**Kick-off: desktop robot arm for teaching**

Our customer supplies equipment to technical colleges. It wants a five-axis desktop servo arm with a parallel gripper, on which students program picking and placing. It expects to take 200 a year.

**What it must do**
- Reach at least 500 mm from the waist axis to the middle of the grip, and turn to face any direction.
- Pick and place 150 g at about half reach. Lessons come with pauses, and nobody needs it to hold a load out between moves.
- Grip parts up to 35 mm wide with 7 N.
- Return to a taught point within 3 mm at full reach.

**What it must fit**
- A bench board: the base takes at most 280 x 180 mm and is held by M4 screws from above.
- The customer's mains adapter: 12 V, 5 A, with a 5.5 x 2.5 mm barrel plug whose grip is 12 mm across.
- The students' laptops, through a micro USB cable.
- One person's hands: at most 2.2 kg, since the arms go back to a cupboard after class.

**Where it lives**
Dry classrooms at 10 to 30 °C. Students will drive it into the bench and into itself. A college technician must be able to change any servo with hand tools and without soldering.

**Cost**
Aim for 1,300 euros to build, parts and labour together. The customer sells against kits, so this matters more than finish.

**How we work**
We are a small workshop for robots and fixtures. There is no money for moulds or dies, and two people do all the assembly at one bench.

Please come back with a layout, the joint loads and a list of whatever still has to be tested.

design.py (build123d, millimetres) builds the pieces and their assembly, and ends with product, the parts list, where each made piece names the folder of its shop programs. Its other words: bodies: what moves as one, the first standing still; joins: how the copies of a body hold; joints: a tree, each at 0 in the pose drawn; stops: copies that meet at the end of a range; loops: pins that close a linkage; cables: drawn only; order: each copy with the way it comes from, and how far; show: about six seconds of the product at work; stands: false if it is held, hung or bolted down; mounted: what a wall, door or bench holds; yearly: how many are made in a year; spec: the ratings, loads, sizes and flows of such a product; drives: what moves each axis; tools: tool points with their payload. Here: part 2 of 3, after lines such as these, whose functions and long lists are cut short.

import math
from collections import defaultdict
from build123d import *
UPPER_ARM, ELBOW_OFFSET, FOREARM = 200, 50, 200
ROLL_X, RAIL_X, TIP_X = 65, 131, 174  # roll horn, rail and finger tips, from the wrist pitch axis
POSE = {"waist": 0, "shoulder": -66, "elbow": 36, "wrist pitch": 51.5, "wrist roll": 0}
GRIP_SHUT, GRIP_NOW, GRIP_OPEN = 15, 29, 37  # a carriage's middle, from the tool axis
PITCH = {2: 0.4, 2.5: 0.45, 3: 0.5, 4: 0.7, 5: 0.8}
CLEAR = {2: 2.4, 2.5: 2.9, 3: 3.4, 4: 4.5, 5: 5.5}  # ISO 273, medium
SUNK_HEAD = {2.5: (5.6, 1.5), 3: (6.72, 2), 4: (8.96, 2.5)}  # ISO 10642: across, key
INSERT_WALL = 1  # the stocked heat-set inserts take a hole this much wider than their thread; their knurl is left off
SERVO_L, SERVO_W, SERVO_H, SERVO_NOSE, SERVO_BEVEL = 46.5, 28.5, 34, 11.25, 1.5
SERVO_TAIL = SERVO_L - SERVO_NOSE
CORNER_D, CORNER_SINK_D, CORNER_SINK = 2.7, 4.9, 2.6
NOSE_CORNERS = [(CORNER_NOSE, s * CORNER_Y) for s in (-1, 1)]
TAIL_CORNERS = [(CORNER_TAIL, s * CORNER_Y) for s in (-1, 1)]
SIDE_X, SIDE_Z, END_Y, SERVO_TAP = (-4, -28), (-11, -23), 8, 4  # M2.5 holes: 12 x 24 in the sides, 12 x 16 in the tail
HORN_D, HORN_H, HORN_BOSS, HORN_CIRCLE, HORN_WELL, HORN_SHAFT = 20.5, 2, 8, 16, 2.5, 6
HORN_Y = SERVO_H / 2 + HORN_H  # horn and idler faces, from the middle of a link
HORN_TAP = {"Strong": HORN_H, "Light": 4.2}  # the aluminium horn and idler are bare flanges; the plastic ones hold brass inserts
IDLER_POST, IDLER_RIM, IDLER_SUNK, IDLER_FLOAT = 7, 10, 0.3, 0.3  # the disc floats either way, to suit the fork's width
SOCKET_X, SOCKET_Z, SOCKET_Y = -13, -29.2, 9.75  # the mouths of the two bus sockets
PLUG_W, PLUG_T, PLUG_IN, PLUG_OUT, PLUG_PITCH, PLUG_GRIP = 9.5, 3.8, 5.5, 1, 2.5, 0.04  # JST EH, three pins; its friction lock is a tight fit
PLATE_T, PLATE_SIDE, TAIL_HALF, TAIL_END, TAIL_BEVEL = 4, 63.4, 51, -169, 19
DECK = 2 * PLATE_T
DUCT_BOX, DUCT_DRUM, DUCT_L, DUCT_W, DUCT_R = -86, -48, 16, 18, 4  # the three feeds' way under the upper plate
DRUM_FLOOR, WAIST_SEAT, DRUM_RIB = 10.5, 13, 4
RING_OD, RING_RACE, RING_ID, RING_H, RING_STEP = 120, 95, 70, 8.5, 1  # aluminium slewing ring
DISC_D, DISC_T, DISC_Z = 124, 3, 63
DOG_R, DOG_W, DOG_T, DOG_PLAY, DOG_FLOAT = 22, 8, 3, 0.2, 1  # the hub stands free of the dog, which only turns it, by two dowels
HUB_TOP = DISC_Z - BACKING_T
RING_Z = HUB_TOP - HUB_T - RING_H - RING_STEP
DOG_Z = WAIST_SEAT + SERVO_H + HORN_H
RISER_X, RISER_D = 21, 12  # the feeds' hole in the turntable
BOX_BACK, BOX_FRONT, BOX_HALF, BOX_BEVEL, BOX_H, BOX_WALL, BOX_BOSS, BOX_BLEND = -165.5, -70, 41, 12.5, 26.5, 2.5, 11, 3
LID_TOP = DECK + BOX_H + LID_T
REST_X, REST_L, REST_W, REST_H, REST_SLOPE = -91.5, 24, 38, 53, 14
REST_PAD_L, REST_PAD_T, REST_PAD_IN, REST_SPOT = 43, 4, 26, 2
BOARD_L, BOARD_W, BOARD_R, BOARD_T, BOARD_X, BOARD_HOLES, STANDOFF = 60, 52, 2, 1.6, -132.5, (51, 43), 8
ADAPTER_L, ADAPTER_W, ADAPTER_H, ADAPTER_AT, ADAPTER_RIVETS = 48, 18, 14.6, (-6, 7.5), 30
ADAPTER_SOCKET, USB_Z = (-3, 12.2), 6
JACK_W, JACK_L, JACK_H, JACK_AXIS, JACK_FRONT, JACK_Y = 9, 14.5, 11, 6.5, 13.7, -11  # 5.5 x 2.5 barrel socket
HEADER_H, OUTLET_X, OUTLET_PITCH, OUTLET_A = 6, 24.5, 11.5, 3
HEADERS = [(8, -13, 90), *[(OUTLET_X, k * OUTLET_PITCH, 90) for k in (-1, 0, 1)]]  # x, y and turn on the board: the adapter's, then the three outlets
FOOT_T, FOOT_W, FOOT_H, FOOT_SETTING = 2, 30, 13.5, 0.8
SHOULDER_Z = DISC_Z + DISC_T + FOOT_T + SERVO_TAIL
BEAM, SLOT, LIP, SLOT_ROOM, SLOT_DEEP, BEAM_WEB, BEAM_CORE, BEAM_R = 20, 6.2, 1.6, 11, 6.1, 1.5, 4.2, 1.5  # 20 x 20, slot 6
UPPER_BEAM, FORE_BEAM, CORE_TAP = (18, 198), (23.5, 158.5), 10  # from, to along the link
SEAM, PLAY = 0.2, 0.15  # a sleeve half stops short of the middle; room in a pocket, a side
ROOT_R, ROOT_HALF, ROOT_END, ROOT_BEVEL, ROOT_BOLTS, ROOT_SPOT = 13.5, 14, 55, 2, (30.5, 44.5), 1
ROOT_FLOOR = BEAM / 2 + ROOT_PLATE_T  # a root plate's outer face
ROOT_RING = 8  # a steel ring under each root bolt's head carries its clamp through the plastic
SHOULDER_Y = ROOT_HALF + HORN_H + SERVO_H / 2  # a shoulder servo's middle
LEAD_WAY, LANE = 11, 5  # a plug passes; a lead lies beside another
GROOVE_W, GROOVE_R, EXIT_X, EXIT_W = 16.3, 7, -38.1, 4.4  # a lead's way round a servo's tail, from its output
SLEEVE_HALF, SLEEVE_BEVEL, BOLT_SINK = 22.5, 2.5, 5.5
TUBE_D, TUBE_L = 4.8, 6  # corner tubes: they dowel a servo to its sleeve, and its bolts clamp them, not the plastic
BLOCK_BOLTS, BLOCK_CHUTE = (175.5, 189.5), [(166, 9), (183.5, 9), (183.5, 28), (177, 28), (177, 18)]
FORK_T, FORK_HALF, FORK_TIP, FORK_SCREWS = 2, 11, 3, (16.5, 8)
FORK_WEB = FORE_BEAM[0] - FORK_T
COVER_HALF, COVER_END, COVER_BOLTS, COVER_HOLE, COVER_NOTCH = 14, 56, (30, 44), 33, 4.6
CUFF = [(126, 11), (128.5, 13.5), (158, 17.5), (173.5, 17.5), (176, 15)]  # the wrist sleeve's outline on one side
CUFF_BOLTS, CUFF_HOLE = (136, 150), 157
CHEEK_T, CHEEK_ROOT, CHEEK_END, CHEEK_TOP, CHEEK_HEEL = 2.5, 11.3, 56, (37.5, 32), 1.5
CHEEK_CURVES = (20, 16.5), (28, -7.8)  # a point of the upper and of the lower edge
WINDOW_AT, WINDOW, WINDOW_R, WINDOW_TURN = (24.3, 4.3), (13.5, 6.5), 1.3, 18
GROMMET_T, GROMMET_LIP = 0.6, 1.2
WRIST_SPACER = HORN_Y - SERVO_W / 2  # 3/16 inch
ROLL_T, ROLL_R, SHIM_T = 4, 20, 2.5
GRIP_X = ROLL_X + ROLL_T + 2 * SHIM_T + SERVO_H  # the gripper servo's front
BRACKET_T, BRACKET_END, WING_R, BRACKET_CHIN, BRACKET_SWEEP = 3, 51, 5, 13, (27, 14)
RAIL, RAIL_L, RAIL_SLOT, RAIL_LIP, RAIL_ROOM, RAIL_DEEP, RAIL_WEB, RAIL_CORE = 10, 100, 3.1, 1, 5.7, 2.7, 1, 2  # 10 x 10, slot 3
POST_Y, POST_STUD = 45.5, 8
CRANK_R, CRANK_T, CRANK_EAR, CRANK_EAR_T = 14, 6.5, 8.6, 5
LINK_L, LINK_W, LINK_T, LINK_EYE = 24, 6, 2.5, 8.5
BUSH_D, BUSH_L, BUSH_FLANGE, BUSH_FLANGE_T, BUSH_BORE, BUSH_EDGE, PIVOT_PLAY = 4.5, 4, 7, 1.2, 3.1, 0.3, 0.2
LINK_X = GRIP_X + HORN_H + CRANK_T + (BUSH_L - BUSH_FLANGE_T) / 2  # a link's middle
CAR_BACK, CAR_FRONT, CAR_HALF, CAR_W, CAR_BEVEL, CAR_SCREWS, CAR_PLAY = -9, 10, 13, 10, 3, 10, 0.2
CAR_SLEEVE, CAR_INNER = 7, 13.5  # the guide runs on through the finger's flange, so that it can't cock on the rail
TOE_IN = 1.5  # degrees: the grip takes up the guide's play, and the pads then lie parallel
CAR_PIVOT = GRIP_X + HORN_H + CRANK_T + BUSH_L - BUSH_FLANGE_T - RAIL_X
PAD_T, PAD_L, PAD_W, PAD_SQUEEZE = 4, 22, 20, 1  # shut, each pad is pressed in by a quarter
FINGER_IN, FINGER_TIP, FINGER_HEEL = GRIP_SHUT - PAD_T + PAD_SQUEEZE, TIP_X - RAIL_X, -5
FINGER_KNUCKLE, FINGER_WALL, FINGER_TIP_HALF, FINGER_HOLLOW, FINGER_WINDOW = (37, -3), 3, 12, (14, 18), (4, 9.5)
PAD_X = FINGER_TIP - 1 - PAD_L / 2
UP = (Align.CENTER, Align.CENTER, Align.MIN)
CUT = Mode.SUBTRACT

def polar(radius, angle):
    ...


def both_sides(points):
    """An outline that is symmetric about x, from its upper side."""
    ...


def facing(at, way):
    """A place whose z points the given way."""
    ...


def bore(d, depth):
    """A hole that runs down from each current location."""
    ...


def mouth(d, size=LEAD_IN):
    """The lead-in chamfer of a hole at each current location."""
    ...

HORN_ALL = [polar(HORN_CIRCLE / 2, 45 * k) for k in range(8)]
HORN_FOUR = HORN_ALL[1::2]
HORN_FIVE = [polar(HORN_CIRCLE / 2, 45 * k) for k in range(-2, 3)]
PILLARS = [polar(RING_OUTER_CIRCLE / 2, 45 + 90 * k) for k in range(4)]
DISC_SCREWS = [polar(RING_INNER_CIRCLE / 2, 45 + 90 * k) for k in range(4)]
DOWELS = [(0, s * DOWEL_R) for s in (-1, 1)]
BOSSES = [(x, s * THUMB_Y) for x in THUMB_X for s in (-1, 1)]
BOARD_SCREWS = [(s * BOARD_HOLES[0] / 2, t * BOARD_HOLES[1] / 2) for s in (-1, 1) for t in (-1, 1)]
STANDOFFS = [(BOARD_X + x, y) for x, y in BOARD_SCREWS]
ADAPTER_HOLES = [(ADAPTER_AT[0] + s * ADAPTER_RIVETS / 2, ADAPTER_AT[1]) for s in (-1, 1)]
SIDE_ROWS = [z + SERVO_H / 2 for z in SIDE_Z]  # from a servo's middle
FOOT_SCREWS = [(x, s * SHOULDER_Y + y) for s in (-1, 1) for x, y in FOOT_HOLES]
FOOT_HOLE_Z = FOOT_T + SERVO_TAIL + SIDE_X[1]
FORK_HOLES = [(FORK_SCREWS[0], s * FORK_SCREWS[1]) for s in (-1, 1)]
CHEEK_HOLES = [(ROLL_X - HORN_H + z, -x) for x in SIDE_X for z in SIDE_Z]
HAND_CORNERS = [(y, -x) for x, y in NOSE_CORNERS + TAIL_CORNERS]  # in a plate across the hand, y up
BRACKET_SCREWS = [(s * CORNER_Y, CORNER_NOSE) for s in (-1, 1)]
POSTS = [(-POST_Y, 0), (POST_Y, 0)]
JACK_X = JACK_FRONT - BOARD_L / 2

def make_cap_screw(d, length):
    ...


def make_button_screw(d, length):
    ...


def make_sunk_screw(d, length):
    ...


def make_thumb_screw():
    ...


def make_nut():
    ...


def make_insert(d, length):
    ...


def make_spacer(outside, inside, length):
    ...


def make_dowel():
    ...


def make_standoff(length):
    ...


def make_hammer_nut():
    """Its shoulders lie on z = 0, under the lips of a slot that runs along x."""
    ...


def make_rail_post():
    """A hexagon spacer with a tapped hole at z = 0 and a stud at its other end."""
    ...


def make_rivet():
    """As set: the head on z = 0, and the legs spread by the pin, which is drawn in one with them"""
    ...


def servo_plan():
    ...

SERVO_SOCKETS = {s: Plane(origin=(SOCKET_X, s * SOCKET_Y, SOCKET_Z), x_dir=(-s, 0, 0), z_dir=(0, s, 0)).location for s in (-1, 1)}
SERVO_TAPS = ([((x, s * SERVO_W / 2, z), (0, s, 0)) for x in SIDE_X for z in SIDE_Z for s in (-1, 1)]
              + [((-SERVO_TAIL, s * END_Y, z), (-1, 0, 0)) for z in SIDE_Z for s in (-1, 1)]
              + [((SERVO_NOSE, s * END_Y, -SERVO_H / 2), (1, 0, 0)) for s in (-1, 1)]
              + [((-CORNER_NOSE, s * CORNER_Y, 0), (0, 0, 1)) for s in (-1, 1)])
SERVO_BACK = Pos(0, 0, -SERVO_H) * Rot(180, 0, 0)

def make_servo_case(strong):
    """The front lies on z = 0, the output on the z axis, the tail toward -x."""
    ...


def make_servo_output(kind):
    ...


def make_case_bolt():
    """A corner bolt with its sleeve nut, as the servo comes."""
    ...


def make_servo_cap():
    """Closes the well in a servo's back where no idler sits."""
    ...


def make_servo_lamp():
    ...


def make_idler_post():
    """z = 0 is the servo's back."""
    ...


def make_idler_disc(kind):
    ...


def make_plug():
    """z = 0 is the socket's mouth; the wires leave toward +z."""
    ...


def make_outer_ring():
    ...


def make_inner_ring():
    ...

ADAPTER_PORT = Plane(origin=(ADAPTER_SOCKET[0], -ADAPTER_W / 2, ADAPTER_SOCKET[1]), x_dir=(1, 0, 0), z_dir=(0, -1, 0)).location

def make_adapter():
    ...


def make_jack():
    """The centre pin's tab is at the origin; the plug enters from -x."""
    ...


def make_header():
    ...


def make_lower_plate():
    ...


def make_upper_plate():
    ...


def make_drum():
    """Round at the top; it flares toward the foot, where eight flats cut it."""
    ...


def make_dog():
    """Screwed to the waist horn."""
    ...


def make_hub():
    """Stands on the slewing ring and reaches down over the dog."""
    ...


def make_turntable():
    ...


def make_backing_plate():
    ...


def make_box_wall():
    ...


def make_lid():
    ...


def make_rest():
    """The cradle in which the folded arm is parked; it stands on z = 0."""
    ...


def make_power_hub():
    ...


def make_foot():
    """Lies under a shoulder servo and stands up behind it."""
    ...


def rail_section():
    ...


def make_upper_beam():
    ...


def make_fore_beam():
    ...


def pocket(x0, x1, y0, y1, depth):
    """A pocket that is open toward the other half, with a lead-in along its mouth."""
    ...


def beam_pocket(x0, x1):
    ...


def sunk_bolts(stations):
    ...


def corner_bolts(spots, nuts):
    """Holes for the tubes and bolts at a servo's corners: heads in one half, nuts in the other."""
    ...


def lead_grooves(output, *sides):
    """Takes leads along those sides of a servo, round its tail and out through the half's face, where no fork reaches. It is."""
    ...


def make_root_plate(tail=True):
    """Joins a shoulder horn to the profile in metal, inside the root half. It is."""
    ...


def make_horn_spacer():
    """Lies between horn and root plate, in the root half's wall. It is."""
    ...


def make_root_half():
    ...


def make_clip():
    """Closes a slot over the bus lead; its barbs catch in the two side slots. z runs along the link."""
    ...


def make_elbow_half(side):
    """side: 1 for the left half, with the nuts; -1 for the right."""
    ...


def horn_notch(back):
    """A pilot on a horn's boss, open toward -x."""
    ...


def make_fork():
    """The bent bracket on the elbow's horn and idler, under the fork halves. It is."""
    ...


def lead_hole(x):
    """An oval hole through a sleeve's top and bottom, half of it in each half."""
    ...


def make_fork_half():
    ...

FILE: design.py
def make_wrist_half(left):
    wide = SERVO_W / 2 + PLAY
    with BuildPart() as half:
        with BuildSketch(Plane.XY.offset(SEAM)):
            Polygon(*both_sides(CUFF), align=None)
        extrude(amount=SLEEVE_HALF - SEAM)
        chamfer(half.edges().group_by(Axis.Z)[-1], SLEEVE_BEVEL)
        beam_pocket(CUFF[0][0] - 1, FORE_BEAM[1])
        pocket(FOREARM - SERVO_TAIL - PLAY, FOREARM, -wide, wide, SERVO_H / 2)
        lead_hole(CUFF_HOLE)
        sunk_bolts(CUFF_BOLTS)
        corner_bolts([(FOREARM + x, y) for x, y in TAIL_CORNERS], left)
        if left:
            lead_grooves(Pos(FOREARM, 0), -1, 1)
    return half.part


# ================================================================ wrist and hand
def make_wrist_plate():
    with BuildPart() as plate:
        with BuildSketch() as outline:
            with BuildLine():
                Polyline((0, CHEEK_ROOT), (-FORK_TIP - 0.3, CHEEK_ROOT), (-FORK_TIP - 0.3, -CHEEK_ROOT), (0, -CHEEK_ROOT))
                ThreePointArc((0, -CHEEK_ROOT), CHEEK_CURVES[1], (CHEEK_END, CHEEK_HEEL))
                Polyline((CHEEK_END, CHEEK_HEEL), (CHEEK_END, CHEEK_TOP[1]), CHEEK_TOP)
                ThreePointArc(CHEEK_TOP, CHEEK_CURVES[0], (0, CHEEK_ROOT))
            make_face()
            horn_notch(FORK_TIP)
            fillet(outline.vertices().group_by(Axis.X)[0] + outline.vertices().filter_by_position(Axis.X, CHEEK_TOP[0] - 1, CHEEK_END + 1), 3)
            with Locations(WINDOW_AT):
                RectangleRounded(*WINDOW, WINDOW_R, rotation=WINDOW_TURN, mode=CUT)
            for d, spots in ((CLEAR[2], HORN_FIVE), (CLEAR[2.5], CHEEK_HOLES)):
                with Locations(*spots):
                    Circle(d / 2, mode=CUT)
        extrude(amount=CHEEK_T)
    return plate.part


def make_grommet():
    """Edging for the left plate's window, where a lead passes."""
    def window(grow):
        return RectangleRounded(WINDOW[0] + 2 * grow, WINDOW[1] + 2 * grow, WINDOW_R + grow)

    with BuildPart() as grommet:
        for z, high, grow, mode in ((-GROMMET_T, GROMMET_T, GROMMET_LIP, Mode.ADD), (0, CHEEK_T, 0, Mode.ADD), (CHEEK_T, GROMMET_T, GROMMET_LIP, Mode.ADD),
                                    (-GROMMET_T, CHEEK_T + 2 * GROMMET_T, -GROMMET_T, CUT)):
            with BuildSketch(Plane.XY.offset(z)) as layer:
                add(window(grow))
            extrude(layer.sketch, amount=high, mode=mode)
    return grommet.part


# The hand's plates have z along the tool and y up.
def make_roll_plate():
    with BuildPart() as plate:
        with BuildSketch() as outline:
            Circle(ROLL_R)
            Rectangle(SERVO_W, SERVO_TAIL, align=(Align.CENTER, Align.MIN))
            fillet(outline.vertices().filter_by_position(Axis.Y, 1, SERVO_L), 2)
            for d, spots in ((HORN_BOSS + 2 * PLAY, [(0, 0)]), (CLEAR[2], HORN_FOUR), (2.5, HAND_CORNERS)):
                with Locations(*spots):
                    Circle(d / 2, mode=CUT)
        extrude(amount=ROLL_T)
    return plate.part


def make_hand_spacer():
    with BuildPart() as spacer:
        with BuildSketch():
            add(servo_plan(), rotation=-90)
            with Locations(*[(s * SERVO_W / 2, -SOCKET_X) for s in (-1, 1)]):
                RectangleRounded(SERVO_W - 2 * SOCKET_Y, PLUG_W + 1, 1, mode=CUT)  # clears the bus plugs
            for d, spots in ((4.4, HORN_FOUR), (CLEAR[2.5], HAND_CORNERS)):
                with Locations(*spots):
                    Circle(d / 2, mode=CUT)
        extrude(amount=SHIM_T)
    return spacer.part


def make_rail_bracket():
    end, neck = BRACKET_END, (SERVO_W / 2, SERVO_TAIL - 4)
    with BuildPart() as bracket:
        with BuildSketch() as outline:
            with BuildLine():
                Polyline((0, -BRACKET_CHIN), (SERVO_W / 2, -BRACKET_CHIN), (end, 1 - WING_R), (end, WING_R))
                ThreePointArc((end, WING_R), BRACKET_SWEEP, neck)
                Polyline(neck, (SERVO_W / 2, SERVO_TAIL), (0, SERVO_TAIL))
                mirror(about=Plane.YZ)
            make_face()
            fillet([v for v in outline.vertices() if abs(v.X) > POST_Y or (abs(v.X) > 1 and v.Y > SERVO_TAIL - 1)], 2.5)
            for d, spots in ((HORN_D + 0.6, [(0, 0)]), (CLEAR[2.5], HAND_CORNERS[2:] + BRACKET_SCREWS), (CLEAR[3], POSTS)):
                with Locations(*spots):
                    Circle(d / 2, mode=CUT)
        extrude(amount=BRACKET_T)
        with Locations(*[(x, y, BRACKET_T) for x, y in BRACKET_SCREWS]):  # sunk, since the crank sweeps over them
            mouth(CLEAR[2.5], (SUNK_HEAD[2.5][0] - CLEAR[2.5]) / 2)
    return bracket.part


def make_rail():
    with BuildPart() as rail:
        extrude(rail_section(), amount=RAIL_L / 2, both=True)
        with Locations(*[facing((-RAIL / 2, 0, s * POST_Y), (-1, 0, 0)) for s in (-1, 1)]):
            bore(3, RAIL)  # M3 for the posts
    return rail.part


def make_crank():
    """z = 0 is the horn's face; the pins lie on x."""
    with BuildPart() as crank:
        Cylinder(HORN_D / 2, CRANK_T, align=UP)
        with BuildSketch(Plane.XY.offset(CRANK_T)) as ears:
            Circle(HORN_D / 2 + 0.5)
            SlotCenterToCenter(2 * CRANK_R, CRANK_EAR)
            fillet(ears.vertices().filter_by(lambda v: 1 < abs(v.Y) and abs(v.X) < CRANK_R - 1), 2)
        extrude(amount=-CRANK_EAR_T)
        Hole(HORN_BOSS / 2 + PLAY)
        with Locations(Rot(180, 0, 0)):
            mouth(HORN_BOSS + 2 * PLAY)
        with Locations(*HORN_FOUR):
            Hole(CLEAR[2] / 2)
        with GridLocations(2 * CRANK_R, 1, 2, 1):
            Hole((3 + INSERT_WALL) / 2)
    return crank.part


def make_link():
    """Half round, so that it passes the crank's hub when the fingers shut."""
    with BuildPart() as link:
        with BuildSketch() as outline:
            with Locations((LINK_L / 2, 0)):
                Circle((LINK_L + LINK_W) / 2)
                Circle((LINK_L - LINK_W) / 2, mode=CUT)
                Rectangle(2 * LINK_L, LINK_L, align=(Align.CENTER, Align.MAX), mode=CUT)
            with Locations((0, 0), (LINK_L, 0)):
                Circle(LINK_EYE / 2)
            fillet(outline.vertices().filter_by_position(Axis.Y, 1, LINK_EYE), 2)
            with Locations((0, 0), (LINK_L, 0)):
                Circle((BUSH_D + PIVOT_PLAY) / 2, mode=CUT)
        extrude(amount=LINK_T)
        with Locations(Pos(LINK_L, 0, LINK_T), Rot(180, 0, 0)):  # each bush goes in from its own side
            mouth(BUSH_D + PIVOT_PLAY, BUSH_EDGE)
    return link.part


def make_bush():
    with BuildPart() as bush:
        Cylinder(BUSH_FLANGE / 2, BUSH_FLANGE_T, align=UP)
        Cylinder(BUSH_D / 2, BUSH_L, align=UP)
        chamfer(bush.edges().sort_by(Axis.Z)[-1], BUSH_EDGE)
        Hole(BUSH_BORE / 2)
    return bush.part


# Carriage and finger have x along the tool from the rail's middle, and y outward from the carriage's.
CAR_OUTSIDE = [facing((0, CAR_W / 2, s * CAR_SCREWS), (0, 1, 0)) for s in (-1, 1)]
SQUARE = Rot(0, 0, TOE_IN)  # the rail's own axes, to which the way and the pivot are square
CAR_PIN = SQUARE * facing((CAR_PIVOT, 0, 0), (-1, 0, 0))


def make_carriage():
    way = RAIL + 2 * CAR_PLAY
    with BuildPart() as carriage:
        with BuildSketch(Plane.XZ):
            Polygon(*both_sides([(CAR_PIVOT - 0.5, LINK_EYE / 2), (CAR_BACK, LINK_EYE / 2 + 1), (CAR_BACK, CAR_HALF - CAR_BEVEL), (CAR_BACK + CAR_BEVEL, CAR_HALF), (CAR_FRONT, CAR_HALF)]), align=None)
        extrude(amount=CAR_W / 2, both=True)
        with BuildSketch(Plane.XZ):
            Polygon(*both_sides([(CAR_BACK, CAR_SLEEVE), (CAR_SLEEVE, CAR_SLEEVE)]), align=None)
        extrude(amount=CAR_INNER)
        with Locations(SQUARE):
            Box(way, RAIL_L, way, mode=CUT)
        ends = carriage.edges().group_by(Axis.Y)
        chamfer(ends[0] + ends[-1].filter_by(lambda e: max(abs(e.center().X), abs(e.center().Z)) < way / 2 + 0.5), 0.4)
        with Locations(*CAR_OUTSIDE):
            bore(2.5 + INSERT_WALL, 5)
            Hole(CLEAR[2.5] / 2)
        with Locations(CAR_PIN):
            Box(2 * CAR_W, 2 * CAR_W, 1, align=UP, mode=CUT)
            bore(3 + INSERT_WALL, -CAR_PIVOT)
    return carriage.part


def make_finger():
    inner, half = -FINGER_IN, CAR_W / 2
    with BuildPart() as finger:
        with BuildSketch():
            Polygon((CAR_FRONT, inner), (FINGER_TIP, inner), (FINGER_TIP, inner + FINGER_WALL), FINGER_KNUCKLE, (CAR_FRONT + 2, half), (CAR_FRONT, half), align=None)
        extrude(amount=CAR_HALF, both=True)
        chamfer([e for e in finger.edges() if abs(e.center().Z) > CAR_HALF - 0.01 and e.center().Y > inner + 2 and CAR_FRONT + 0.5 < e.center().X < FINGER_TIP - 0.5], 1.8)
        with Locations((FINGER_HEEL, inner, 0)):  # the flange on the carriage's inner face
            Box(CAR_FRONT - FINGER_HEEL, FINGER_IN - half, 2 * CAR_HALF, align=(Align.MIN, Align.MIN, Align.CENTER))
        with BuildSketch(Plane.XZ) as side:
            Polygon(*both_sides([(FINGER_HEEL, CAR_HALF), (FINGER_TIP / 2, CAR_HALF), (FINGER_TIP, FINGER_TIP_HALF)]), align=None)
            fillet(side.vertices().group_by(Axis.X)[-1], 1.5)
            Rectangle(2 * (CAR_SLEEVE + PLAY), 2 * (CAR_SLEEVE + PLAY), mode=CUT)
            with Locations((FINGER_HOLLOW[0] + 1 + FINGER_WINDOW[0] / 2, 0)):
                Rectangle(*FINGER_WINDOW, mode=CUT)
            with GridLocations(1, 2 * CAR_SCREWS, 1, 2):
                Circle(CLEAR[2.5] / 2, mode=CUT)
        extrude(amount=2 * FINGER_IN, both=True, mode=Mode.INTERSECT)
        with BuildSketch(Plane.XZ.offset(FINGER_IN - FINGER_WALL - 1)), Locations((FINGER_HOLLOW[0], 0)):
            RectangleRounded(FINGER_TIP, FINGER_HOLLOW[1], 2, align=(Align.MIN, Align.CENTER))
        extrude(amount=-2 * FINGER_IN, mode=CUT)
    return finger.part


def make_pad():
    with BuildPart() as pad:
        with BuildSketch():
            RectangleRounded(PAD_L, PAD_W, 2)
        extrude(amount=PAD_T)
    return pad.part


# ================================================================ where the links stand: x along each, y across the arm
def crank_angle(grip):
    """The crank's turn from upright that puts the carriages so far from the tool axis."""
    return math.degrees(math.asin((grip ** 2 + CRANK_R ** 2 - LINK_L ** 2) / (2 * grip * CRANK_R)))


BASE = Location()
TURRET = Rot(0, 0, POSE["waist"])
UPPER = TURRET * Pos(0, 0, SHOULDER_Z) * Rot(0, POSE["shoulder"] - 90, 0)
FORE = UPPER * Pos(UPPER_ARM, 0, -ELBOW_OFFSET) * Rot(0, 90 + POSE["elbow"], 0)
WRIST = FORE * Pos(FOREARM, 0, 0) * Rot(0, POSE["wrist pitch"], 0)
HAND = WRIST * Rot(POSE["wrist roll"], 0, 0)
RIGHT, LEFT, FLIP = Rot(90, 0, 0), Rot(-90, 0, 0), Rot(180, 0, 0)  # z toward -y, toward +y, downward
ALONG = Plane.YZ.location  # z along the link, y up
SIDES = {"right": Location(), "left": FLIP}  # the gripper's halves are half a turn apart

WAIST_SERVO = Pos(0, 0, WAIST_SEAT + SERVO_H)
SHOULDER_SERVOS = [TURRET * Plane(origin=(0, s * (ROOT_HALF + HORN_H), SHOULDER_Z), x_dir=(0, 0, 1), z_dir=(0, -s, 0)).location for s in (-1, 1)]
ELBOW_SERVO = UPPER * Pos(UPPER_ARM, -SERVO_H / 2, -ELBOW_OFFSET) * RIGHT * Rot(0, 0, -90)
PITCH_SERVO = FORE * Pos(FOREARM, -SERVO_H / 2, 0) * RIGHT
ROLL_SERVO = WRIST * Pos(ROLL_X - HORN_H, 0, 0) * ALONG * Rot(0, 0, -90)
GRIP_SERVO = HAND * Pos(GRIP_X, 0, 0) * ALONG * Rot(0, 0, -90)
CRANK = HAND * Pos(GRIP_X + HORN_H, 0, 0) * Rot(crank_angle(GRIP_NOW), 0, 0) * ALONG * Rot(0, 0, 90)
CRANK_PIN = Vector(0, *polar(CRANK_R, 90 + crank_angle(GRIP_NOW)))
LINK = Plane(origin=CRANK_PIN + Vector(LINK_X + LINK_T / 2, 0, 0), x_dir=Vector(0, -GRIP_NOW, 0) - CRANK_PIN, z_dir=(-1, 0, 0)).location
SLIDE = Pos(RAIL_X, -GRIP_NOW, 0) * FLIP
CARRIAGE = SLIDE * SQUARE.inverse()
BOARD = Pos(BOARD_X, 0, DECK + STANDOFF)
ADAPTER = BOARD * Pos(*ADAPTER_AT, BOARD_T)
HEADER_PLACES = [BOARD * Location((x, y, BOARD_T), turn) for x, y, turn in HEADERS]


def point(frame, *at):
    return [round(v, 3) for v in (frame * Pos(*at)).position]


def heading(frame, *way):
    return [round(v, 6) for v in (frame * Pos(*way)).position - frame.position]


def spread(frame, spots, z=0):
    return [frame * Pos(x, y, z) for x, y in spots]


# ================================================================ the copies, in the order of assembly
PLACES, BODIES, JOINS, ORDER = defaultdict(list), defaultdict(list), [], []
OPEN = [ORDER]  # the steps of the whole, then of each group that is being built


def enter(piece, body, place):
    PLACES[piece].append(place)
    BODIES[body].append(name := f"{piece}-{len(PLACES[piece])}")
    return name


def step(names, frame=BASE, way=(0, 0, 1), travel=60):
    OPEN[-1].append({"put": names, "from": heading(frame, *way), "travel": travel} if OPEN[-1] else {"put": names})


def put(piece, body, places, way=(0, 0, 1), travel=60, join=None):
    """Copies that go in together, from `way` in their own axes; join: (the piece that holds them, how)."""
    places = places if isinstance(places, list) else [places]
    names = [enter(piece, body, place) for place in places]
    step(names, places[0], way, travel)
    JOINS.extend([name, *join] for name in names if join)
    return names[0]


class Group:
    """What is put inside it is built aside, and then goes in as one."""

    def __init__(self, name, frame=BASE, way=(0, 0, 1), travel=80):
        self.name, self.coming = name, (frame, way, travel)

    def __enter__(self):
        OPEN.append([])

    def __exit__(self, *_):
        steps = OPEN.pop()
        first = not any("put" in s for s in OPEN[-1])
        OPEN[-1].append({"group": self.name, "steps": steps})
        OPEN[-1].append({"put": ["@" + self.name]}) if first else step(["@" + self.name], *self.coming)


def servo(kind, body, place, driven, horn, bolts=(), capped=False, way=(0, 0, 1)):
    """A servo as it comes: the case on one body, the output on the next. horn: the frame that the output is turned to."""
    turn = Plane(origin=place.position, x_dir=heading(horn, 1, 0, 0), z_dir=heading(place, 0, 0, 1)).location
    names = [enter(f"{kind} servo", body, place), enter(f"{kind} servo output", driven, turn)]
    names += [enter(f"{kind} servo bolt", body, at) for at in spread(place, bolts)]
    names += [enter("Strong servo lamp", body, place)] if kind == "Strong" else []
    names += [enter("Strong servo cap", body, place * SERVO_BACK)] if capped else []
    step(names, place, way)
    for side in (-1, 1) if place is not GRIP_SERVO else (-1,):
        put("Bus plug", body, place * SERVO_SOCKETS[side], travel=7, join=(names[0], "press"))
    return names[:2]


def idler(name, body, place, driven, link):
    step([enter(f"{name} post", body, place * SERVO_BACK), enter(f"{name} disc", driven, link * Pos(0, SERVO_H / 2, 0) * LEFT)], place * SERVO_BACK)
    put("Button screw M3x8", body, place * SERVO_BACK * Pos(0, 0, HORN_H - IDLER_SUNK))


def slot_nuts(body, link, stations, end):
    """Slides the nuts of one sleeve into both side slots from that end, the far ones first."""
    for x in sorted(stations, key=lambda x: -abs(x - end)):
        put("Slot nut", body, [link * side * Pos(x, 0, BEAM / 2 - LIP) for side in (RIGHT, LEFT)], (math.copysign(1, end - x), 0, 0), abs(end - x) + 10)


def sleeve_bolts(body, half, stations):
    put("Cap screw M5x12", body, spread(half, [(x, 0) for x in stations], SLEEVE_HALF - BOLT_SINK))


def through_bolts(body, place):
    seat = TUBE_L - CORNER_SINK
    for face in (place, place * SERVO_BACK):
        put("Corner tube", body, spread(face, TAIL_CORNERS, -CORNER_SINK))
    put("Nut M2.5", body, [at * Rot(0, 0, 90 * (place is ELBOW_SERVO)) for at in spread(place * SERVO_BACK, TAIL_CORNERS, seat)])
    put("Cap screw M2.5x45", body, spread(place, TAIL_CORNERS, seat))


def pivot(body, faces):
    """A bush goes through a link's eye onto the insert, and its screw follows at once."""
    put("Pivot bush", body, [face * Pos(0, 0, BUSH_L) * FLIP for face in faces], (0, 0, -1))
    put("Button screw M3x8", body, [face * Pos(0, 0, BUSH_L) for face in faces])


DRIVES = {}

# Base plates, drum and waist
put("Lower plate", "base", BASE)
put("Upper plate", "base", Pos(0, 0, PLATE_T))
with Group("drum"):
    held = (put("Drum", "base", BASE), "press")
    put("Insert M4x8", "base", spread(BASE, PILLARS, RING_Z), join=held)
    put("Insert M4x8", "base", spread(Pos(0, 0, DECK) * FLIP, PILLARS), join=held)
    put("Insert M2.5x4", "base", spread(BASE, NOSE_CORNERS + TAIL_CORNERS, WAIST_SEAT), join=held)
    with Group("waist servo"):
        DRIVES["waist"] = servo("Light", "base", WAIST_SERVO, "turret", TURRET)
        put("Spacer ring", "base", spread(WAIST_SERVO * SERVO_BACK, NOSE_CORNERS + TAIL_CORNERS, -CORNER_SINK))
        with Group("dog"):
            put("Dowel", "turret", spread(TURRET, DOWELS, DOG_Z), join=(put("Drive dog", "turret", TURRET * Pos(0, 0, DOG_Z)), "press"))
        put("Cap screw M2x6", "turret", spread(TURRET, HORN_FOUR, DOG_Z + DOG_T))
    put("Cap screw M2.5x35", "base", spread(WAIST_SERVO, NOSE_CORNERS + TAIL_CORNERS, -CORNER_SINK))
    step([enter("Slewing ring outer", "base", Pos(0, 0, RING_Z)), enter("Slewing ring inner", "turret", TURRET * Pos(0, 0, RING_Z))])
    put("Sunk screw M4x16", "base", spread(BASE, PILLARS, RING_Z + RING_H))
    put("Turntable hub", "turret", TURRET * Pos(0, 0, DOG_Z))
put("Sunk screw M4x16", "base", spread(FLIP, PILLARS))

# Electronics box
put("Standoff", "base", spread(BASE, STANDOFFS, DECK))
put("Sunk screw M3x12", "base", spread(FLIP, STANDOFFS))
with Group("electronics"):
    soldered = (put("Power hub", "base", BOARD), "solder")
    put("Power socket", "base", BOARD * Pos(JACK_X, JACK_Y, BOARD_T), join=soldered)
    for place in HEADER_PLACES:
        put("Bus plug", "base", place * Pos(0, 0, HEADER_H), join=(put("Bus header", "base", place, join=soldered), "press"))
    held = (put("Bus adapter", "base", ADAPTER), "press")
    put("Push rivet", "base", [at * FLIP for at in spread(BOARD, ADAPTER_HOLES)], join=held)
    put("Bus plug", "base", ADAPTER * ADAPTER_PORT, travel=7, join=held)
put("Button screw M3x5", "base", spread(BOARD, BOARD_SCREWS, BOARD_T))
with Group("box"):
    held = (put("Box wall", "base", Pos(0, 0, DECK)), "press")
    put("Insert M4x8", "base", spread(BASE, BOSSES, DECK + BOX_H), join=held)
    put("Insert M4x8", "base", spread(Pos(0, 0, DECK) * FLIP, BOSSES), join=held)
put("Sunk screw M4x16", "base", spread(FLIP, BOSSES))
put("Lid", "base", Pos(0, 0, DECK + BOX_H))
put("Arm rest", "base", Pos(REST_X, 0, LID_TOP))
put("Thumb screw", "base", spread(BASE, BOSSES[:2], LID_TOP) + spread(BASE, BOSSES[2:], LID_TOP + REST_PAD_T - REST_SPOT), travel=10)

# Shoulder: each horn takes its spacer, root half and root plate from inside, then both sides close on the profile
with Group("shoulder"):
    put("Upper arm profile", "upper arm", UPPER * Pos(UPPER_BEAM[0], 0, 0) * ALONG)
    slot_nuts("upper arm", UPPER, ROOT_BOLTS, UPPER_BEAM[0])
    slot_nuts("upper arm", UPPER, BLOCK_BOLTS, UPPER_BEAM[1])
    for name, place, side in zip(SIDES, SHOULDER_SERVOS, (RIGHT, LEFT)):
        with Group(f"{name} shoulder", UPPER * side):
            DRIVES[f"{name} shoulder"] = servo("Strong", "turret", place, "upper arm", UPPER, NOSE_CORNERS + TAIL_CORNERS, capped=True)
            for piece, z in (("Horn spacer", ROOT_FLOOR), ("Root half", 0), ("Root plate", BEAM / 2)):
                put(piece, "upper arm", UPPER * side * Pos(0, 0, z), (0, 0, -1))
            put("Cap screw M2x6", "upper arm", spread(UPPER * side * Pos(0, 0, BEAM / 2) * FLIP, HORN_ALL))
        put("Root ring", "upper arm", spread(UPPER * side, [(x, 0) for x in ROOT_BOLTS], ROOT_FLOOR))
        put("Button screw M5x8", "upper arm", spread(UPPER * side, [(x, 0) for x in ROOT_BOLTS], ROOT_HALF - ROOT_SPOT))
    for s in (-1, 1):
        foot = TURRET * Pos(0, s * SHOULDER_Y, DISC_Z + DISC_T)
        put("Shoulder foot", "turret", foot, (0, 0, -1))
        put("Cap screw M2.5x5", "turret", [foot * facing((-SERVO_W / 2 - FOOT_T, y, FOOT_HOLE_Z), (-1, 0, 0)) for y in SIDE_ROWS], travel=10)
    put("Turntable", "turret", TURRET * Pos(0, 0, DISC_Z), (0, 0, -1))
    put("Backing plate", "turret", TURRET * Pos(0, 0, HUB_TOP), (0, 0, -1))
    put("Cap screw M2.5x10", "turret", spread(TURRET * Pos(0, 0, HUB_TOP) * FLIP, FOOT_SCREWS))
put("Button screw M4x16", "turret", spread(TURRET, DISC_SCREWS, DISC_Z + DISC_T), travel=15)
put("Cable clip", "upper arm", UPPER * Pos(ROOT_END + 0.3, 0, 0) * ALONG * Rot(0, 0, -90), (1, 0, 0), 20, join=("Upper arm profile-1", "snap"))

# Elbow
put("Left elbow half", "upper arm", UPPER * LEFT)
sleeve_bolts("upper arm", UPPER * LEFT, BLOCK_BOLTS)
with Group("elbow servo", ELBOW_SERVO):
    DRIVES["elbow"] = servo("Strong", "upper arm", ELBOW_SERVO, "forearm", FORE, NOSE_CORNERS)
    idler("Idler", "upper arm", ELBOW_SERVO, "forearm", FORE)
put("Right elbow half", "upper arm", UPPER * RIGHT)
sleeve_bolts("upper arm", UPPER * RIGHT, BLOCK_BOLTS)
through_bolts("upper arm", ELBOW_SERVO)
with Group("forearm", FORE, (1, 0, 0)):
    put("Forearm profile", "forearm", FORE * Pos(FORE_BEAM[0], 0, 0) * ALONG)
    slot_nuts("forearm", FORE, COVER_BOLTS, FORE_BEAM[0])
    slot_nuts("forearm", FORE, CUFF_BOLTS, FORE_BEAM[1])
    put("Elbow fork", "forearm", FORE * RIGHT, (-1, 0, 0))
    put("Button screw M5x10", "forearm", FORE * facing((FORK_WEB, 0, 0), (-1, 0, 0)))
for side in (RIGHT, LEFT):
    put("Cap screw M2x4", "forearm", spread(FORE * side, HORN_FIVE, HORN_Y + FORK_T))
    put("Fork half", "forearm", FORE * side)
    put("Cap screw M2x4", "forearm", spread(FORE * side, FORK_HOLES, SLEEVE_HALF))
    sleeve_bolts("forearm", FORE * side, COVER_BOLTS)

# Wrist pitch
put("Left wrist half", "forearm", FORE * LEFT)
sleeve_bolts("forearm", FORE * LEFT, CUFF_BOLTS)
with Group("pitch servo", PITCH_SERVO):
    DRIVES["wrist pitch"] = servo("Light", "forearm", PITCH_SERVO, "wrist", WRIST, NOSE_CORNERS)
    idler("Wrist idler", "forearm", PITCH_SERVO, "wrist", WRIST)
put("Right wrist half", "forearm", FORE * RIGHT)
sleeve_bolts("forearm", FORE * RIGHT, CUFF_BOLTS)
through_bolts("forearm", PITCH_SERVO)

# Wrist roll: each plate, with its spacers pushed onto its screws, comes from its own side
def wrist_plate(s, side):
    with Group("left wrist plate" if s > 0 else "right wrist plate", WRIST * side):
        plate = put("Wrist plate", "wrist", WRIST * Pos(0, s * HORN_Y + (s > 0) * CHEEK_T, 0) * RIGHT)
        if s > 0:
            put("Grommet", "wrist", WRIST * Pos(0, HORN_Y + CHEEK_T, 0) * RIGHT * Location(WINDOW_AT, WINDOW_TURN), (0, 0, -1), 10, join=(plate, "snap"))
        put("Cap screw M2.5x10", "wrist", [WRIST * Pos(x, s * (HORN_Y + CHEEK_T), z) * side for x, z in CHEEK_HOLES])
        put("Wrist spacer", "wrist", [WRIST * Pos(x, s * SERVO_W / 2, z) * side for x, z in CHEEK_HOLES], (0, 0, -1))


with Group("wrist", WRIST * RIGHT):
    DRIVES["wrist roll"] = servo("Light", "wrist", ROLL_SERVO, "hand", HAND * ALONG, NOSE_CORNERS + TAIL_CORNERS)
    wrist_plate(-1, RIGHT)
put("Cap screw M2x6", "wrist", spread(WRIST * RIGHT, HORN_FIVE, HORN_Y + CHEEK_T))
wrist_plate(1, LEFT)
put("Cap screw M2x6", "wrist", spread(WRIST * LEFT, HORN_FIVE, HORN_Y + CHEEK_T))

# Hand
ACROSS = HAND * ALONG
put("Roll plate", "hand", ACROSS * Pos(0, 0, ROLL_X))
put("Cap screw M2x8", "hand", spread(ACROSS, HORN_FOUR, ROLL_X + ROLL_T))
for k in range(2):
    put("Hand spacer", "hand", ACROSS * Pos(0, 0, ROLL_X + ROLL_T + k * SHIM_T))
DRIVES["gripper"] = servo("Light", "hand", GRIP_SERVO, "crank", CRANK)
put("Cap screw M2.5x40", "hand", spread(ACROSS, HAND_CORNERS[:2], GRIP_X - CORNER_SINK))
put("Rail bracket", "hand", ACROSS * Pos(0, 0, GRIP_X))
put("Sunk screw M2.5x6", "hand", spread(ACROSS, BRACKET_SCREWS, GRIP_X + BRACKET_T))
put("Cap screw M2.5x45", "hand", spread(ACROSS, HAND_CORNERS[2:], GRIP_X + BRACKET_T))
with Group("crank", CRANK):
    put("Insert M3x4", "crank", spread(CRANK, [(-CRANK_R, 0), (CRANK_R, 0)], CRANK_T), join=(put("Crank", "crank", CRANK), "press"))
put("Cap screw M2x10", "crank", spread(CRANK, HORN_FOUR, CRANK_T))
with Group("rail", HAND, (1, 0, 0)):
    put("Rail", "hand", HAND * Pos(RAIL_X, 0, 0) * RIGHT)
    for name, side in SIDES.items():
        body, carriage = f"{name} finger", HAND * side * CARRIAGE
        with Group(body, HAND * side * SLIDE, (0, 1, 0)):
            held = (put("Carriage", body, carriage), "press")
            put("Insert M2.5x4", body, [carriage * at for at in CAR_OUTSIDE], join=held)
            put("Insert M3x4", body, carriage * CAR_PIN, join=held)
            finger = put("Finger", body, carriage, (0, -1, 0))
            put("Button screw M2.5x16", body, [carriage * Pos(0, -FINGER_IN, s * CAR_SCREWS) * RIGHT for s in (-1, 1)])
            put("Grip pad", body, carriage * Pos(PAD_X, -FINGER_IN, 0) * RIGHT, join=(finger, "glue"))
            put("Gripper link", f"{name} link", HAND * side * LINK)
            pivot(body, [carriage * CAR_PIN])
    put("Rail post", "hand", spread(ACROSS, POSTS, GRIP_X + BRACKET_T), (0, 0, -1))
put("Cap screw M3x8", "hand", spread(ACROSS * Pos(0, 0, GRIP_X) * FLIP, POSTS), travel=12)
pivot("crank", spread(CRANK, [(-CRANK_R, 0), (CRANK_R, 0)], CRANK_T))


# ================================================================ bus leads
WIRE_D, WIRE_PITCH, WIRE_BEND, IN_SLOT = 1.5, 1.55, 5, 7  # 21 AWG; IN_SLOT: a lead's height over a profile's middle
FRAMES = {"base": BASE, "turret": TURRET, "upper arm": UPPER, "forearm": FORE, "wrist": WRIST, "hand": HAND}


def lead(start, corners, end, twist=0):
    """The three wires of a flat lead, each from a pin to the same pin of the other plug. It bends round the corners, (body, x, y, z), and twists in one straight."""
    bodies = [start[0], *(corner[0] for corner in corners), end[0]]
    path = [start[-1].position, *(Vector(point(FRAMES[body], *at)) for body, *at in corners), end[-1].position]
    ways = [(b - a).normalized() for a, b in zip(path, path[1:])]

    def carried(across, ways):
        shifts = [across]
        for before, after in zip(ways, ways[1:]):
            mitre = before + after
            shifts.append(shifts[-1] - before * (shifts[-1].dot(mitre) / before.dot(mitre)))
        return shifts

    first, last = carried(Vector(heading(start[-1], 1, 0, 0)), ways[:twist + 1]), carried(Vector(heading(end[-1], 1, 0, 0)), ways[twist:][::-1])[::-1]
    shifts = first + last
    axis, straight = Axis((0, 0, 0), ways[twist]), path[twist + 1] - path[twist]
    entry, leaving = (axis.direction.cross(shift).cross(axis.direction).normalized() for shift in (first[-1], last[0]))
    turn = entry.get_signed_angle(leaving, axis.direction)
    wound, midway = abs(turn) > 90, entry.rotate(axis, turn / 2)  # past a quarter turn, the outer wires wind round the middle one
    wires = []
    for k in (-1, 0, 1):
        line = [at + shift * k * WIRE_PITCH for at, shift in zip(path, shifts)]
        runs = [axis.direction if wound and n == twist else (b - a).normalized() for n, (a, b) in enumerate(zip(line, line[1:]))]
        through = [(bodies[0], point(plug, k * WIRE_PITCH, 0, 0), heading(plug, 0, 0, 1)) for plug in start[1:-1]] + [(bodies[0], line[0], runs[0])]
        for body, at, before, after in zip(bodies[1:], line[1:], runs, runs[1:]):
            reach = WIRE_BEND * math.tan(math.radians(before.get_angle(after) / 2))
            through += [(body, at - before * reach, before), (body, at + after * reach, after)]
        if wound:
            aside = midway * k * WIRE_PITCH
            through.insert(len(start) - 1 + 2 * twist, (bodies[twist], path[twist] + straight / 2 + aside, (straight + axis.direction.cross(aside) * math.radians(turn)).normalized()))
        through += [(bodies[-1], line[-1], runs[-1])] + [(bodies[-1], point(plug, k * WIRE_PITCH, 0, 0), heading(plug, 0, 0, -1)) for plug in end[1:-1]]
        wires.append({"d": WIRE_D, "finish": "black rubber", "through": [[body, [round(v, 2) for v in at], [round(v, 3) for v in way]] for body, at, way in through]})
    return wires


def plug(body, mouth):
    """A lead's end: the body, and the place where its wires leave the plug."""
    return body, mouth * Pos(0, 0, PLUG_OUT)


def socket(body, place, side):
    return plug(body, place * SERVO_SOCKETS[side])


def turned_back(body, place, side):
    """A lead's end whose wires fan from a servo's plug toward its tail, and lie flat on its side."""
    return *socket(body, place, side), place * Plane(origin=(SOCKET_X - FAN_L, side * IN_GROOVE, SOCKET_Z), x_dir=(0, 0, 1), z_dir=(-1, 0, 0)).location


def on(body, *corners):
    return [(body, *at) for at in corners]


def feed(outlet):
    """From an outlet of the hub, under the upper plate, to where it rises in the drum."""
    _, y, _ = HEADERS[outlet]
    lane, down, high = LANE * y / OUTLET_PITCH, DUCT_BOX - 2, LID_TOP - 5.4
    narrowing = [(down, y, high - 6.6), (down, lane, DECK + 1)] if lane else []
    return on("base", (BOARD_X + OUTLET_X, y, high), (down, y, high), *narrowing, (down, lane, PLATE_T / 2), (UP_X, lane, PLATE_T / 2))


def slack(level, start, end, *back):
    """A loose turn round the waist servo and its way back, (radius, angle, z), which the turret takes up either way."""
    turn = [(SLACK_R, angle, WAIST_PLUG_Z + level * SLACK_STEP) for angle in range(start, end + 1, 40)]
    return on("base", *[(*polar(radius, angle), z) for radius, angle, z in (*turn, *back)])


def to_shoulder(s):
    """Up through the turntable and round the front of a shoulder servo."""
    x = RISER_X + 1.2 - 0.9 * s
    return on("turret", (x, 0, NECK_Z - s), (x, 0, DISC_Z + 10), (x, s * 22, DISC_Z + 10), (x, s * 35, SHOULDER_PLUG_Z), (x, s * SHOULDER_PLUG_Y, SHOULDER_PLUG_Z))


FAN_L, IN_GROOVE = 6.5, GROOVE_W - 1
UP_X, SLACK_R, SLACK_STEP = DUCT_DRUM + 1, 42, 5.6
BACK_Y = -SERVO_H / 2 - SOCKET_Z  # the sockets of the elbow and pitch servos, from the link's middle
OUTSIDE_Y, BOW_Y = SLEEVE_HALF + 5, SLEEVE_HALF + 10  # a lead that passes outside a sleeve or plate, and its bow over a joint's axis
WAIST_PLUG_Z, NECK_Z = WAIST_SEAT + SERVO_H + SOCKET_Z, DOG_Z + 5
SHOULDER_PLUG_Y, SHOULDER_PLUG_Z = ROOT_HALF + HORN_H - SOCKET_Z, SHOULDER_Z + SOCKET_X
ELBOW_PLUG_Z, ELBOW_EXIT_Z, PITCH_EXIT_X = -ELBOW_OFFSET - SOCKET_X, -ELBOW_OFFSET - EXIT_X, FOREARM + EXIT_X
ROLL_PLUG_X, GRIP_PLUG_X, BESIDE_Y = ROLL_X - HORN_H + SOCKET_Z, GRIP_X + SOCKET_Z, SERVO_W / 2 + 2.1
PAST_X = SERVO_W / 2 + 3.5  # a lead that passes along a shoulder servo
ARM_FEED_X, CHUTE_X = RISER_X - 3.3, (BLOCK_CHUTE[2][0] + BLOCK_CHUTE[3][0]) / 2
TO_ADAPTER, TO_ELBOW, TO_SHOULDER, TO_WAIST = [plug("base", place * Pos(0, 0, HEADER_H)) for place in HEADER_PLACES]

LEADS = [
    # 1: adapter to hub
    *lead(plug("base", ADAPTER * ADAPTER_PORT), on("base", point(ADAPTER, ADAPTER_SOCKET[0], HEADERS[0][1] - ADAPTER_AT[1], ADAPTER_SOCKET[1]), point(HEADER_PLACES[0], 0, 0, ADAPTER_SOCKET[1])),
          TO_ADAPTER, 1),
    # 2: hub to waist
    *lead(TO_WAIST, feed(3) + on("base", (UP_X, LANE, WAIST_PLUG_Z), (-40, 24, WAIST_PLUG_Z), (SOCKET_X, 24, WAIST_PLUG_Z)), socket("base", WAIST_SERVO, 1), 8),
    # 3: waist to right shoulder
    *lead(socket("base", WAIST_SERVO, -1), on("base", (SOCKET_X, -30, WAIST_PLUG_Z)) + slack(0, -70, 50, (27, 55, 20), (25, 0, 24), (31, -25, 38))
          + to_shoulder(-1), socket("turret", SHOULDER_SERVOS[0], 1), 6),
    # 4: right shoulder to left, under the upper arm
    *lead(socket("turret", SHOULDER_SERVOS[0], -1), on("turret", *[(-PAST_X, s * y, z) for s in (-1, 1) for y, z in [(SHOULDER_PLUG_Y, SHOULDER_PLUG_Z), (24, SHOULDER_PLUG_Z), (11, DISC_Z + 11)][::-s]]),
          socket("turret", SHOULDER_SERVOS[1], 1), 3),
    # 5: hub to left shoulder
    *lead(TO_SHOULDER, feed(2) + on("base", (UP_X, 0, WAIST_PLUG_Z + 2 * SLACK_STEP)) + slack(2, -150, 50, (32, 48, 39), (33, 15, 43)) + to_shoulder(1), socket("turret", SHOULDER_SERVOS[1], -1), 12),
    # 6: hub to elbow: its slack lies between the shoulder servos, under the root; then it lies in the upper arm's front slot
    *lead(TO_ELBOW, feed(1) + on("base", (UP_X, -LANE, WAIST_PLUG_Z + SLACK_STEP)) + slack(1, -150, 90, (32, 85, 38), (30, 52, 44))
          + on("turret", (ARM_FEED_X, 0, NECK_Z - 1), (ARM_FEED_X, 0, DISC_Z + 8.5), (-5, 0, DISC_Z + 8.5), (-5, 0, DISC_Z + 22))
          + on("upper arm", (-21, 0, 11.5), (-21, 0, 0), (2, 0, 0), (13, 0, -IN_SLOT), (CHUTE_X, 0, -IN_SLOT), (CHUTE_X, 4, -25), (CHUTE_X, BACK_Y, ELBOW_PLUG_Z)), socket("upper arm", ELBOW_SERVO, -1), 14),
    # 7: elbow to wrist pitch: round the servo's tail, outside the fork with a bow over the axis, along the forearm's upper slot, and in at the wrist sleeve's side
    *lead(turned_back("upper arm", ELBOW_SERVO, 1),
          on("upper arm", (UPPER_ARM + IN_GROOVE, BACK_Y, ELBOW_EXIT_Z), (UPPER_ARM, BACK_Y, ELBOW_EXIT_Z), (UPPER_ARM, OUTSIDE_Y, ELBOW_EXIT_Z), (UPPER_ARM, OUTSIDE_Y, -26), (UPPER_ARM, BOW_Y, -38))
          + on("forearm", (12, BOW_Y, 0), (COVER_HOLE - 3, OUTSIDE_Y, 0), (COVER_HOLE - 3, OUTSIDE_Y - 1, COVER_HALF + 2), (COVER_HOLE - 3, 0, COVER_HALF + 4), (COVER_HOLE + 3, 0, IN_SLOT),
               (CUFF_HOLE - 2, 0, IN_SLOT), (CUFF_HOLE - 2, 0, 22), (CUFF_HOLE - 2, OUTSIDE_Y + 1, 20),
               (PITCH_EXIT_X, OUTSIDE_Y + 1, LANE / 2), (PITCH_EXIT_X, BACK_Y, LANE / 2), (PITCH_EXIT_X, BACK_Y, IN_GROOVE)),
          turned_back("forearm", PITCH_SERVO, 1), 10),
    # 8: wrist pitch to roll, in the same way, then through the left plate's window
    *lead(turned_back("forearm", PITCH_SERVO, -1),
          on("forearm", (PITCH_EXIT_X, BACK_Y, -IN_GROOVE), (PITCH_EXIT_X, BACK_Y, -LANE / 2), (PITCH_EXIT_X, OUTSIDE_Y, -LANE / 2), (FOREARM - 24, OUTSIDE_Y, -LANE / 2), (FOREARM - 12, BOW_Y, 0))
          + on("wrist", (10, BOW_Y, 0), *[(WINDOW_AT[0] - 3.5, y, WINDOW_AT[1] - 1.5) for y in (OUTSIDE_Y + 4, BESIDE_Y)], (WINDOW_AT[0] - 1, BESIDE_Y, -SOCKET_X), (ROLL_PLUG_X, BESIDE_Y, -SOCKET_X)),
          socket("wrist", ROLL_SERVO, 1), 5),
    # 9: roll to gripper: a free loop on the right
    *lead(socket("wrist", ROLL_SERVO, -1), on("wrist", (ROLL_PLUG_X, -BESIDE_Y, -SOCKET_X), (CHEEK_END + 4, -BESIDE_Y, 20), (CHEEK_END + 2, -60, 27))
          + on("hand", (GRIP_PLUG_X - 3, -60, 20), (GRIP_PLUG_X, -24, -SOCKET_X)), socket("hand", GRIP_SERVO, -1), 4),
]


if __name__ == "__main__":
    def copies(piece, shape):
        return [place * shape for place in PLACES[piece]]

    assembly = Compound(children=[
        *copies("Lower plate", make_lower_plate()),  # Lower plate
        *copies("Upper plate", make_upper_plate()),  # Upper plate
        *copies("Drum", make_drum()),  # Drum
        *copies("Slewing ring outer", make_outer_ring()),  # Slewing ring outer
        *copies("Slewing ring inner", make_inner_ring()),  # Slewing ring inner
        *copies("Drive dog", make_dog()),  # Drive dog
        *copies("Dowel", make_dowel()),  # Dowel
        *copies("Turntable hub", make_hub()),  # Turntable hub
        *copies("Backing plate", make_backing_plate()),  # Backing plate
        *copies("Turntable", make_turntable()),  # Turntable
        *copies("Box wall", make_box_wall()),  # Box wall
        *copies("Lid", make_lid()),  # Lid
        *copies("Arm rest", make_rest()),  # Arm rest
        *copies("Power hub", make_power_hub()),  # Power hub
        *copies("Power socket", make_jack()),  # Power socket
        *copies("Bus header", make_header()),  # Bus header
        *copies("Bus adapter", make_adapter()),  # Bus adapter
        *copies("Bus plug", make_plug()),  # Bus plug
        *copies("Strong servo", make_servo_case(True)),  # Strong servo
        *copies("Strong servo output", make_servo_output("Strong")),  # Strong servo output
        *copies("Strong servo bolt", make_case_bolt()),  # Strong servo bolt
        *copies("Strong servo cap", make_servo_cap()),  # Strong servo cap
        *copies("Strong servo lamp", make_servo_lamp()),  # Strong servo lamp
        *copies("Light servo", make_servo_case(False)),  # Light servo
        *copies("Light servo output", make_servo_output("Light")),  # Light servo output
        *copies("Light servo bolt", make_case_bolt()),  # Light servo bolt
        *copies("Idler post", make_idler_post()),  # Idler post
        *copies("Idler disc", make_idler_disc("Strong")),  # Idler disc
        *copies("Wrist idler post", make_idler_post()),  # Wrist idler post
        *copies("Wrist idler disc", make_idler_disc("Light")),  # Wrist idler disc
        *copies("Spacer ring", make_spacer(CORNER_SINK_D, CORNER_D, CORNER_SINK)),  # Spacer ring
        *copies("Corner tube", make_spacer(TUBE_D, CORNER_D, TUBE_L)),  # Corner tube
        *copies("Shoulder foot", make_foot()),  # Shoulder foot
        *copies("Root half", make_root_half()),  # Root half
        *copies("Root plate", make_root_plate()),  # Root plate
        *copies("Horn spacer", make_horn_spacer()),  # Horn spacer
        *copies("Root ring", make_spacer(ROOT_RING, 5.2, ROOT_HALF - ROOT_SPOT - ROOT_FLOOR)),  # Root ring
        *copies("Upper arm profile", make_upper_beam()),  # Upper arm profile
        *copies("Cable clip", make_clip()),  # Cable clip
        *copies("Left elbow half", make_elbow_half(1)),  # Left elbow half
        *copies("Right elbow half", make_elbow_half(-1)),  # Right elbow half
        *copies("Elbow fork", make_fork()),  # Elbow fork
        *copies("Fork half", make_fork_half()),  # Fork half
        *copies("Forearm profile", make_fore_beam()),  # Forearm profile
        *copies("Left wrist half", make_wrist_half(True)),  # Left wrist half
        *copies("Right wrist half", make_wrist_half(False)),  # Right wrist half
        *copies("Wrist plate", make_wrist_plate()),  # Wrist plate
        *copies("Wrist spacer", make_spacer(5, 2.7, WRIST_SPACER)),  # Wrist spacer
        *copies("Grommet", make_grommet()),  # Grommet
        *copies("Roll plate", make_roll_plate()),  # Roll plate
        *copies("Hand spacer", make_hand_spacer()),  # Hand spacer
        *copies("Rail bracket", make_rail_bracket()),  # Rail bracket
        *copies("Rail post", make_rail_post()),  # Rail post
        *copies("Rail", make_rail()),  # Rail
        *copies("Crank", make_crank()),  # Crank
        *copies("Gripper link", make_link()),  # Gripper link
        *copies("Pivot bush", make_bush()),  # Pivot bush
        *copies("Carriage", make_carriage()),  # Carriage
        *copies("Finger", make_finger()),  # Finger
        *copies("Grip pad", make_pad()),  # Grip pad
        *copies("Thumb screw", make_thumb_screw()),  # Thumb screw
        *copies("Standoff", make_standoff(STANDOFF)),  # Standoff
        *copies("Push rivet", make_rivet()),  # Push rivet
        *copies("Slot nut", make_hammer_nut()),  # Slot nut
        *copies("Nut M2.5", make_nut()),  # Nut M2.5
        *copies("Insert M2.5x4", make_insert(2.5, 4)),  # Insert M2.5x4
        *copies("Insert M3x4", make_insert(3, 4)),  # Insert M3x4
        *copies("Insert M4x8", make_insert(4, 8)),  # Insert M4x8
        *copies("Cap screw M2x4", make_cap_screw(2, 4)),  # Cap screw M2x4
        *copies("Cap screw M2x6", make_cap_screw(2, 6)),  # Cap screw M2x6
        *copies("Cap screw M2x8", make_cap_screw(2, 8)),  # Cap screw M2x8
        *copies("Cap screw M2x10", make_cap_screw(2, 10)),  # Cap screw M2x10
        *copies("Cap screw M2.5x5", make_cap_screw(2.5, 5)),  # Cap screw M2.5x5
        *copies("Cap screw M2.5x10", make_cap_screw(2.5, 10)),  # Cap screw M2.5x10
        *copies("Cap screw M2.5x35", make_cap_screw(2.5, 35)),  # Cap screw M2.5x35
        *copies("Cap screw M2.5x40", make_cap_screw(2.5, 40)),  # Cap screw M2.5x40
        *copies("Cap screw M2.5x45", make_cap_screw(2.5, 45)),  # Cap screw M2.5x45
        *copies("Cap screw M3x8", make_cap_screw(3, 8)),  # Cap screw M3x8
        *copies("Cap screw M5x12", make_cap_screw(5, 12)),  # Cap screw M5x12
        *copies("Button screw M2.5x16", make_button_screw(2.5, 16)),  # Button screw M2.5x16
        *copies("Button screw M3x5", make_button_screw(3, 5)),  # Button screw M3x5
        *copies("Button screw M3x8", make_button_screw(3, 8)),  # Button screw M3x8
        *copies("Button screw M4x16", make_button_screw(4, 16)),  # Button screw M4x16
        *copies("Button screw M5x8", make_button_screw(5, 8)),  # Button screw M5x8
        *copies("Button screw M5x10", make_button_screw(5, 10)),  # Button screw M5x10
        *copies("Sunk screw M2.5x6", make_sunk_screw(2.5, 6)),  # Sunk screw M2.5x6
        *copies("Sunk screw M3x12", make_sunk_screw(3, 12)),  # Sunk screw M3x12
        *copies("Sunk screw M4x16", make_sunk_screw(4, 16)),  # Sunk screw M4x16
    ])


# ================================================================ the product
def thread(d, start, way, length, male=False):
    return {"male": male, "d": d, "pitch": PITCH[d], "from": list(start), "to": [a + length * w for a, w in zip(start, way)]}


def made(material, finish, *names):
    return {name: {"folder": name.lower().replace(" ", "_"), "material": material, "finish": finish} for name in names}


def bought(name, material, finish, grams, threads=()):
    return {"bought": name, "material": material, "finish": finish, "grams": grams, **({"threads": list(threads)} if threads else {})}


STRONG = "DYNAMIXEL XM430-W350 bus servo actuator, 12 V, 353.5:1, 2.3 A and 4.1 N m at stall"
LIGHT = "DYNAMIXEL XL430-W250 bus servo actuator, 12 V, 258.5:1, 1.4 A and 1.5 N m at stall"
SLEWING, IDLER, WRIST_IDLER = "slewing ring ball bearing 120 x 70 x 8.5, aluminium", "servo idler bearing set HN12-I101", "servo idler bearing set HN11-I101"
BLACK, GLOSS, ANODISED = "#1e1e20 plastic", "#101012 plastic", "#1c1c1e anodised aluminium"
INWARD = (0, 0, -1)
CASE_THREADS = [thread(2.5, at, [-w for w in way], SERVO_TAP) for at, way in SERVO_TAPS] + [thread(3, (0, 0, HORN_WELL - SERVO_H), (0, 0, 1), 5)]
HORN_THREADS = {kind: [thread(2, (x, y, HORN_H), INWARD, deep) for x, y in HORN_ALL] for kind, deep in HORN_TAP.items()}
STANDARDS = {"Cap screw": "ISO4762", "Button screw": "ISO7380", "Sunk screw": "ISO10642", "Nut": "ISO4032", "Insert": "INSERT"}

PIECES = {
    **made("ABS", BLACK, "Lower plate", "Upper plate", "Turntable"),
    **made("PETG", GLOSS, "Drum", "Box wall", "Arm rest"),
    **made("PETG", BLACK, "Turntable hub", "Crank", "Carriage", "Finger"),
    **made("ABS", BLACK, "Root half", "Left elbow half", "Right elbow half", "Fork half", "Left wrist half", "Right wrist half"),
    **made("aluminium 5052-H32", ANODISED, "Shoulder foot", "Elbow fork", "Wrist plate", "Roll plate", "Rail bracket"),
    **made("aluminium 5052-H32", "plain aluminium", "Drive dog", "Backing plate", "Root plate", "Horn spacer"),
    **made("aluminium 6063-T6", ANODISED, "Upper arm profile", "Forearm profile", "Rail"),
    **made("aluminium 6061-T6", ANODISED, "Gripper link"),
    **made("acetal (POM)", BLACK, "Hand spacer"),
    **made("acrylic", GLOSS, "Lid"),
    **made("brass C360", "brass", "Pivot bush"),
    **made("foam", "black rubber", "Grip pad"),
    **made("FR4", "green plastic", "Power hub"),
    "Cable clip": {"folder": "cable_clip", "material": "PETG", "finish": BLACK, "flexible": True},
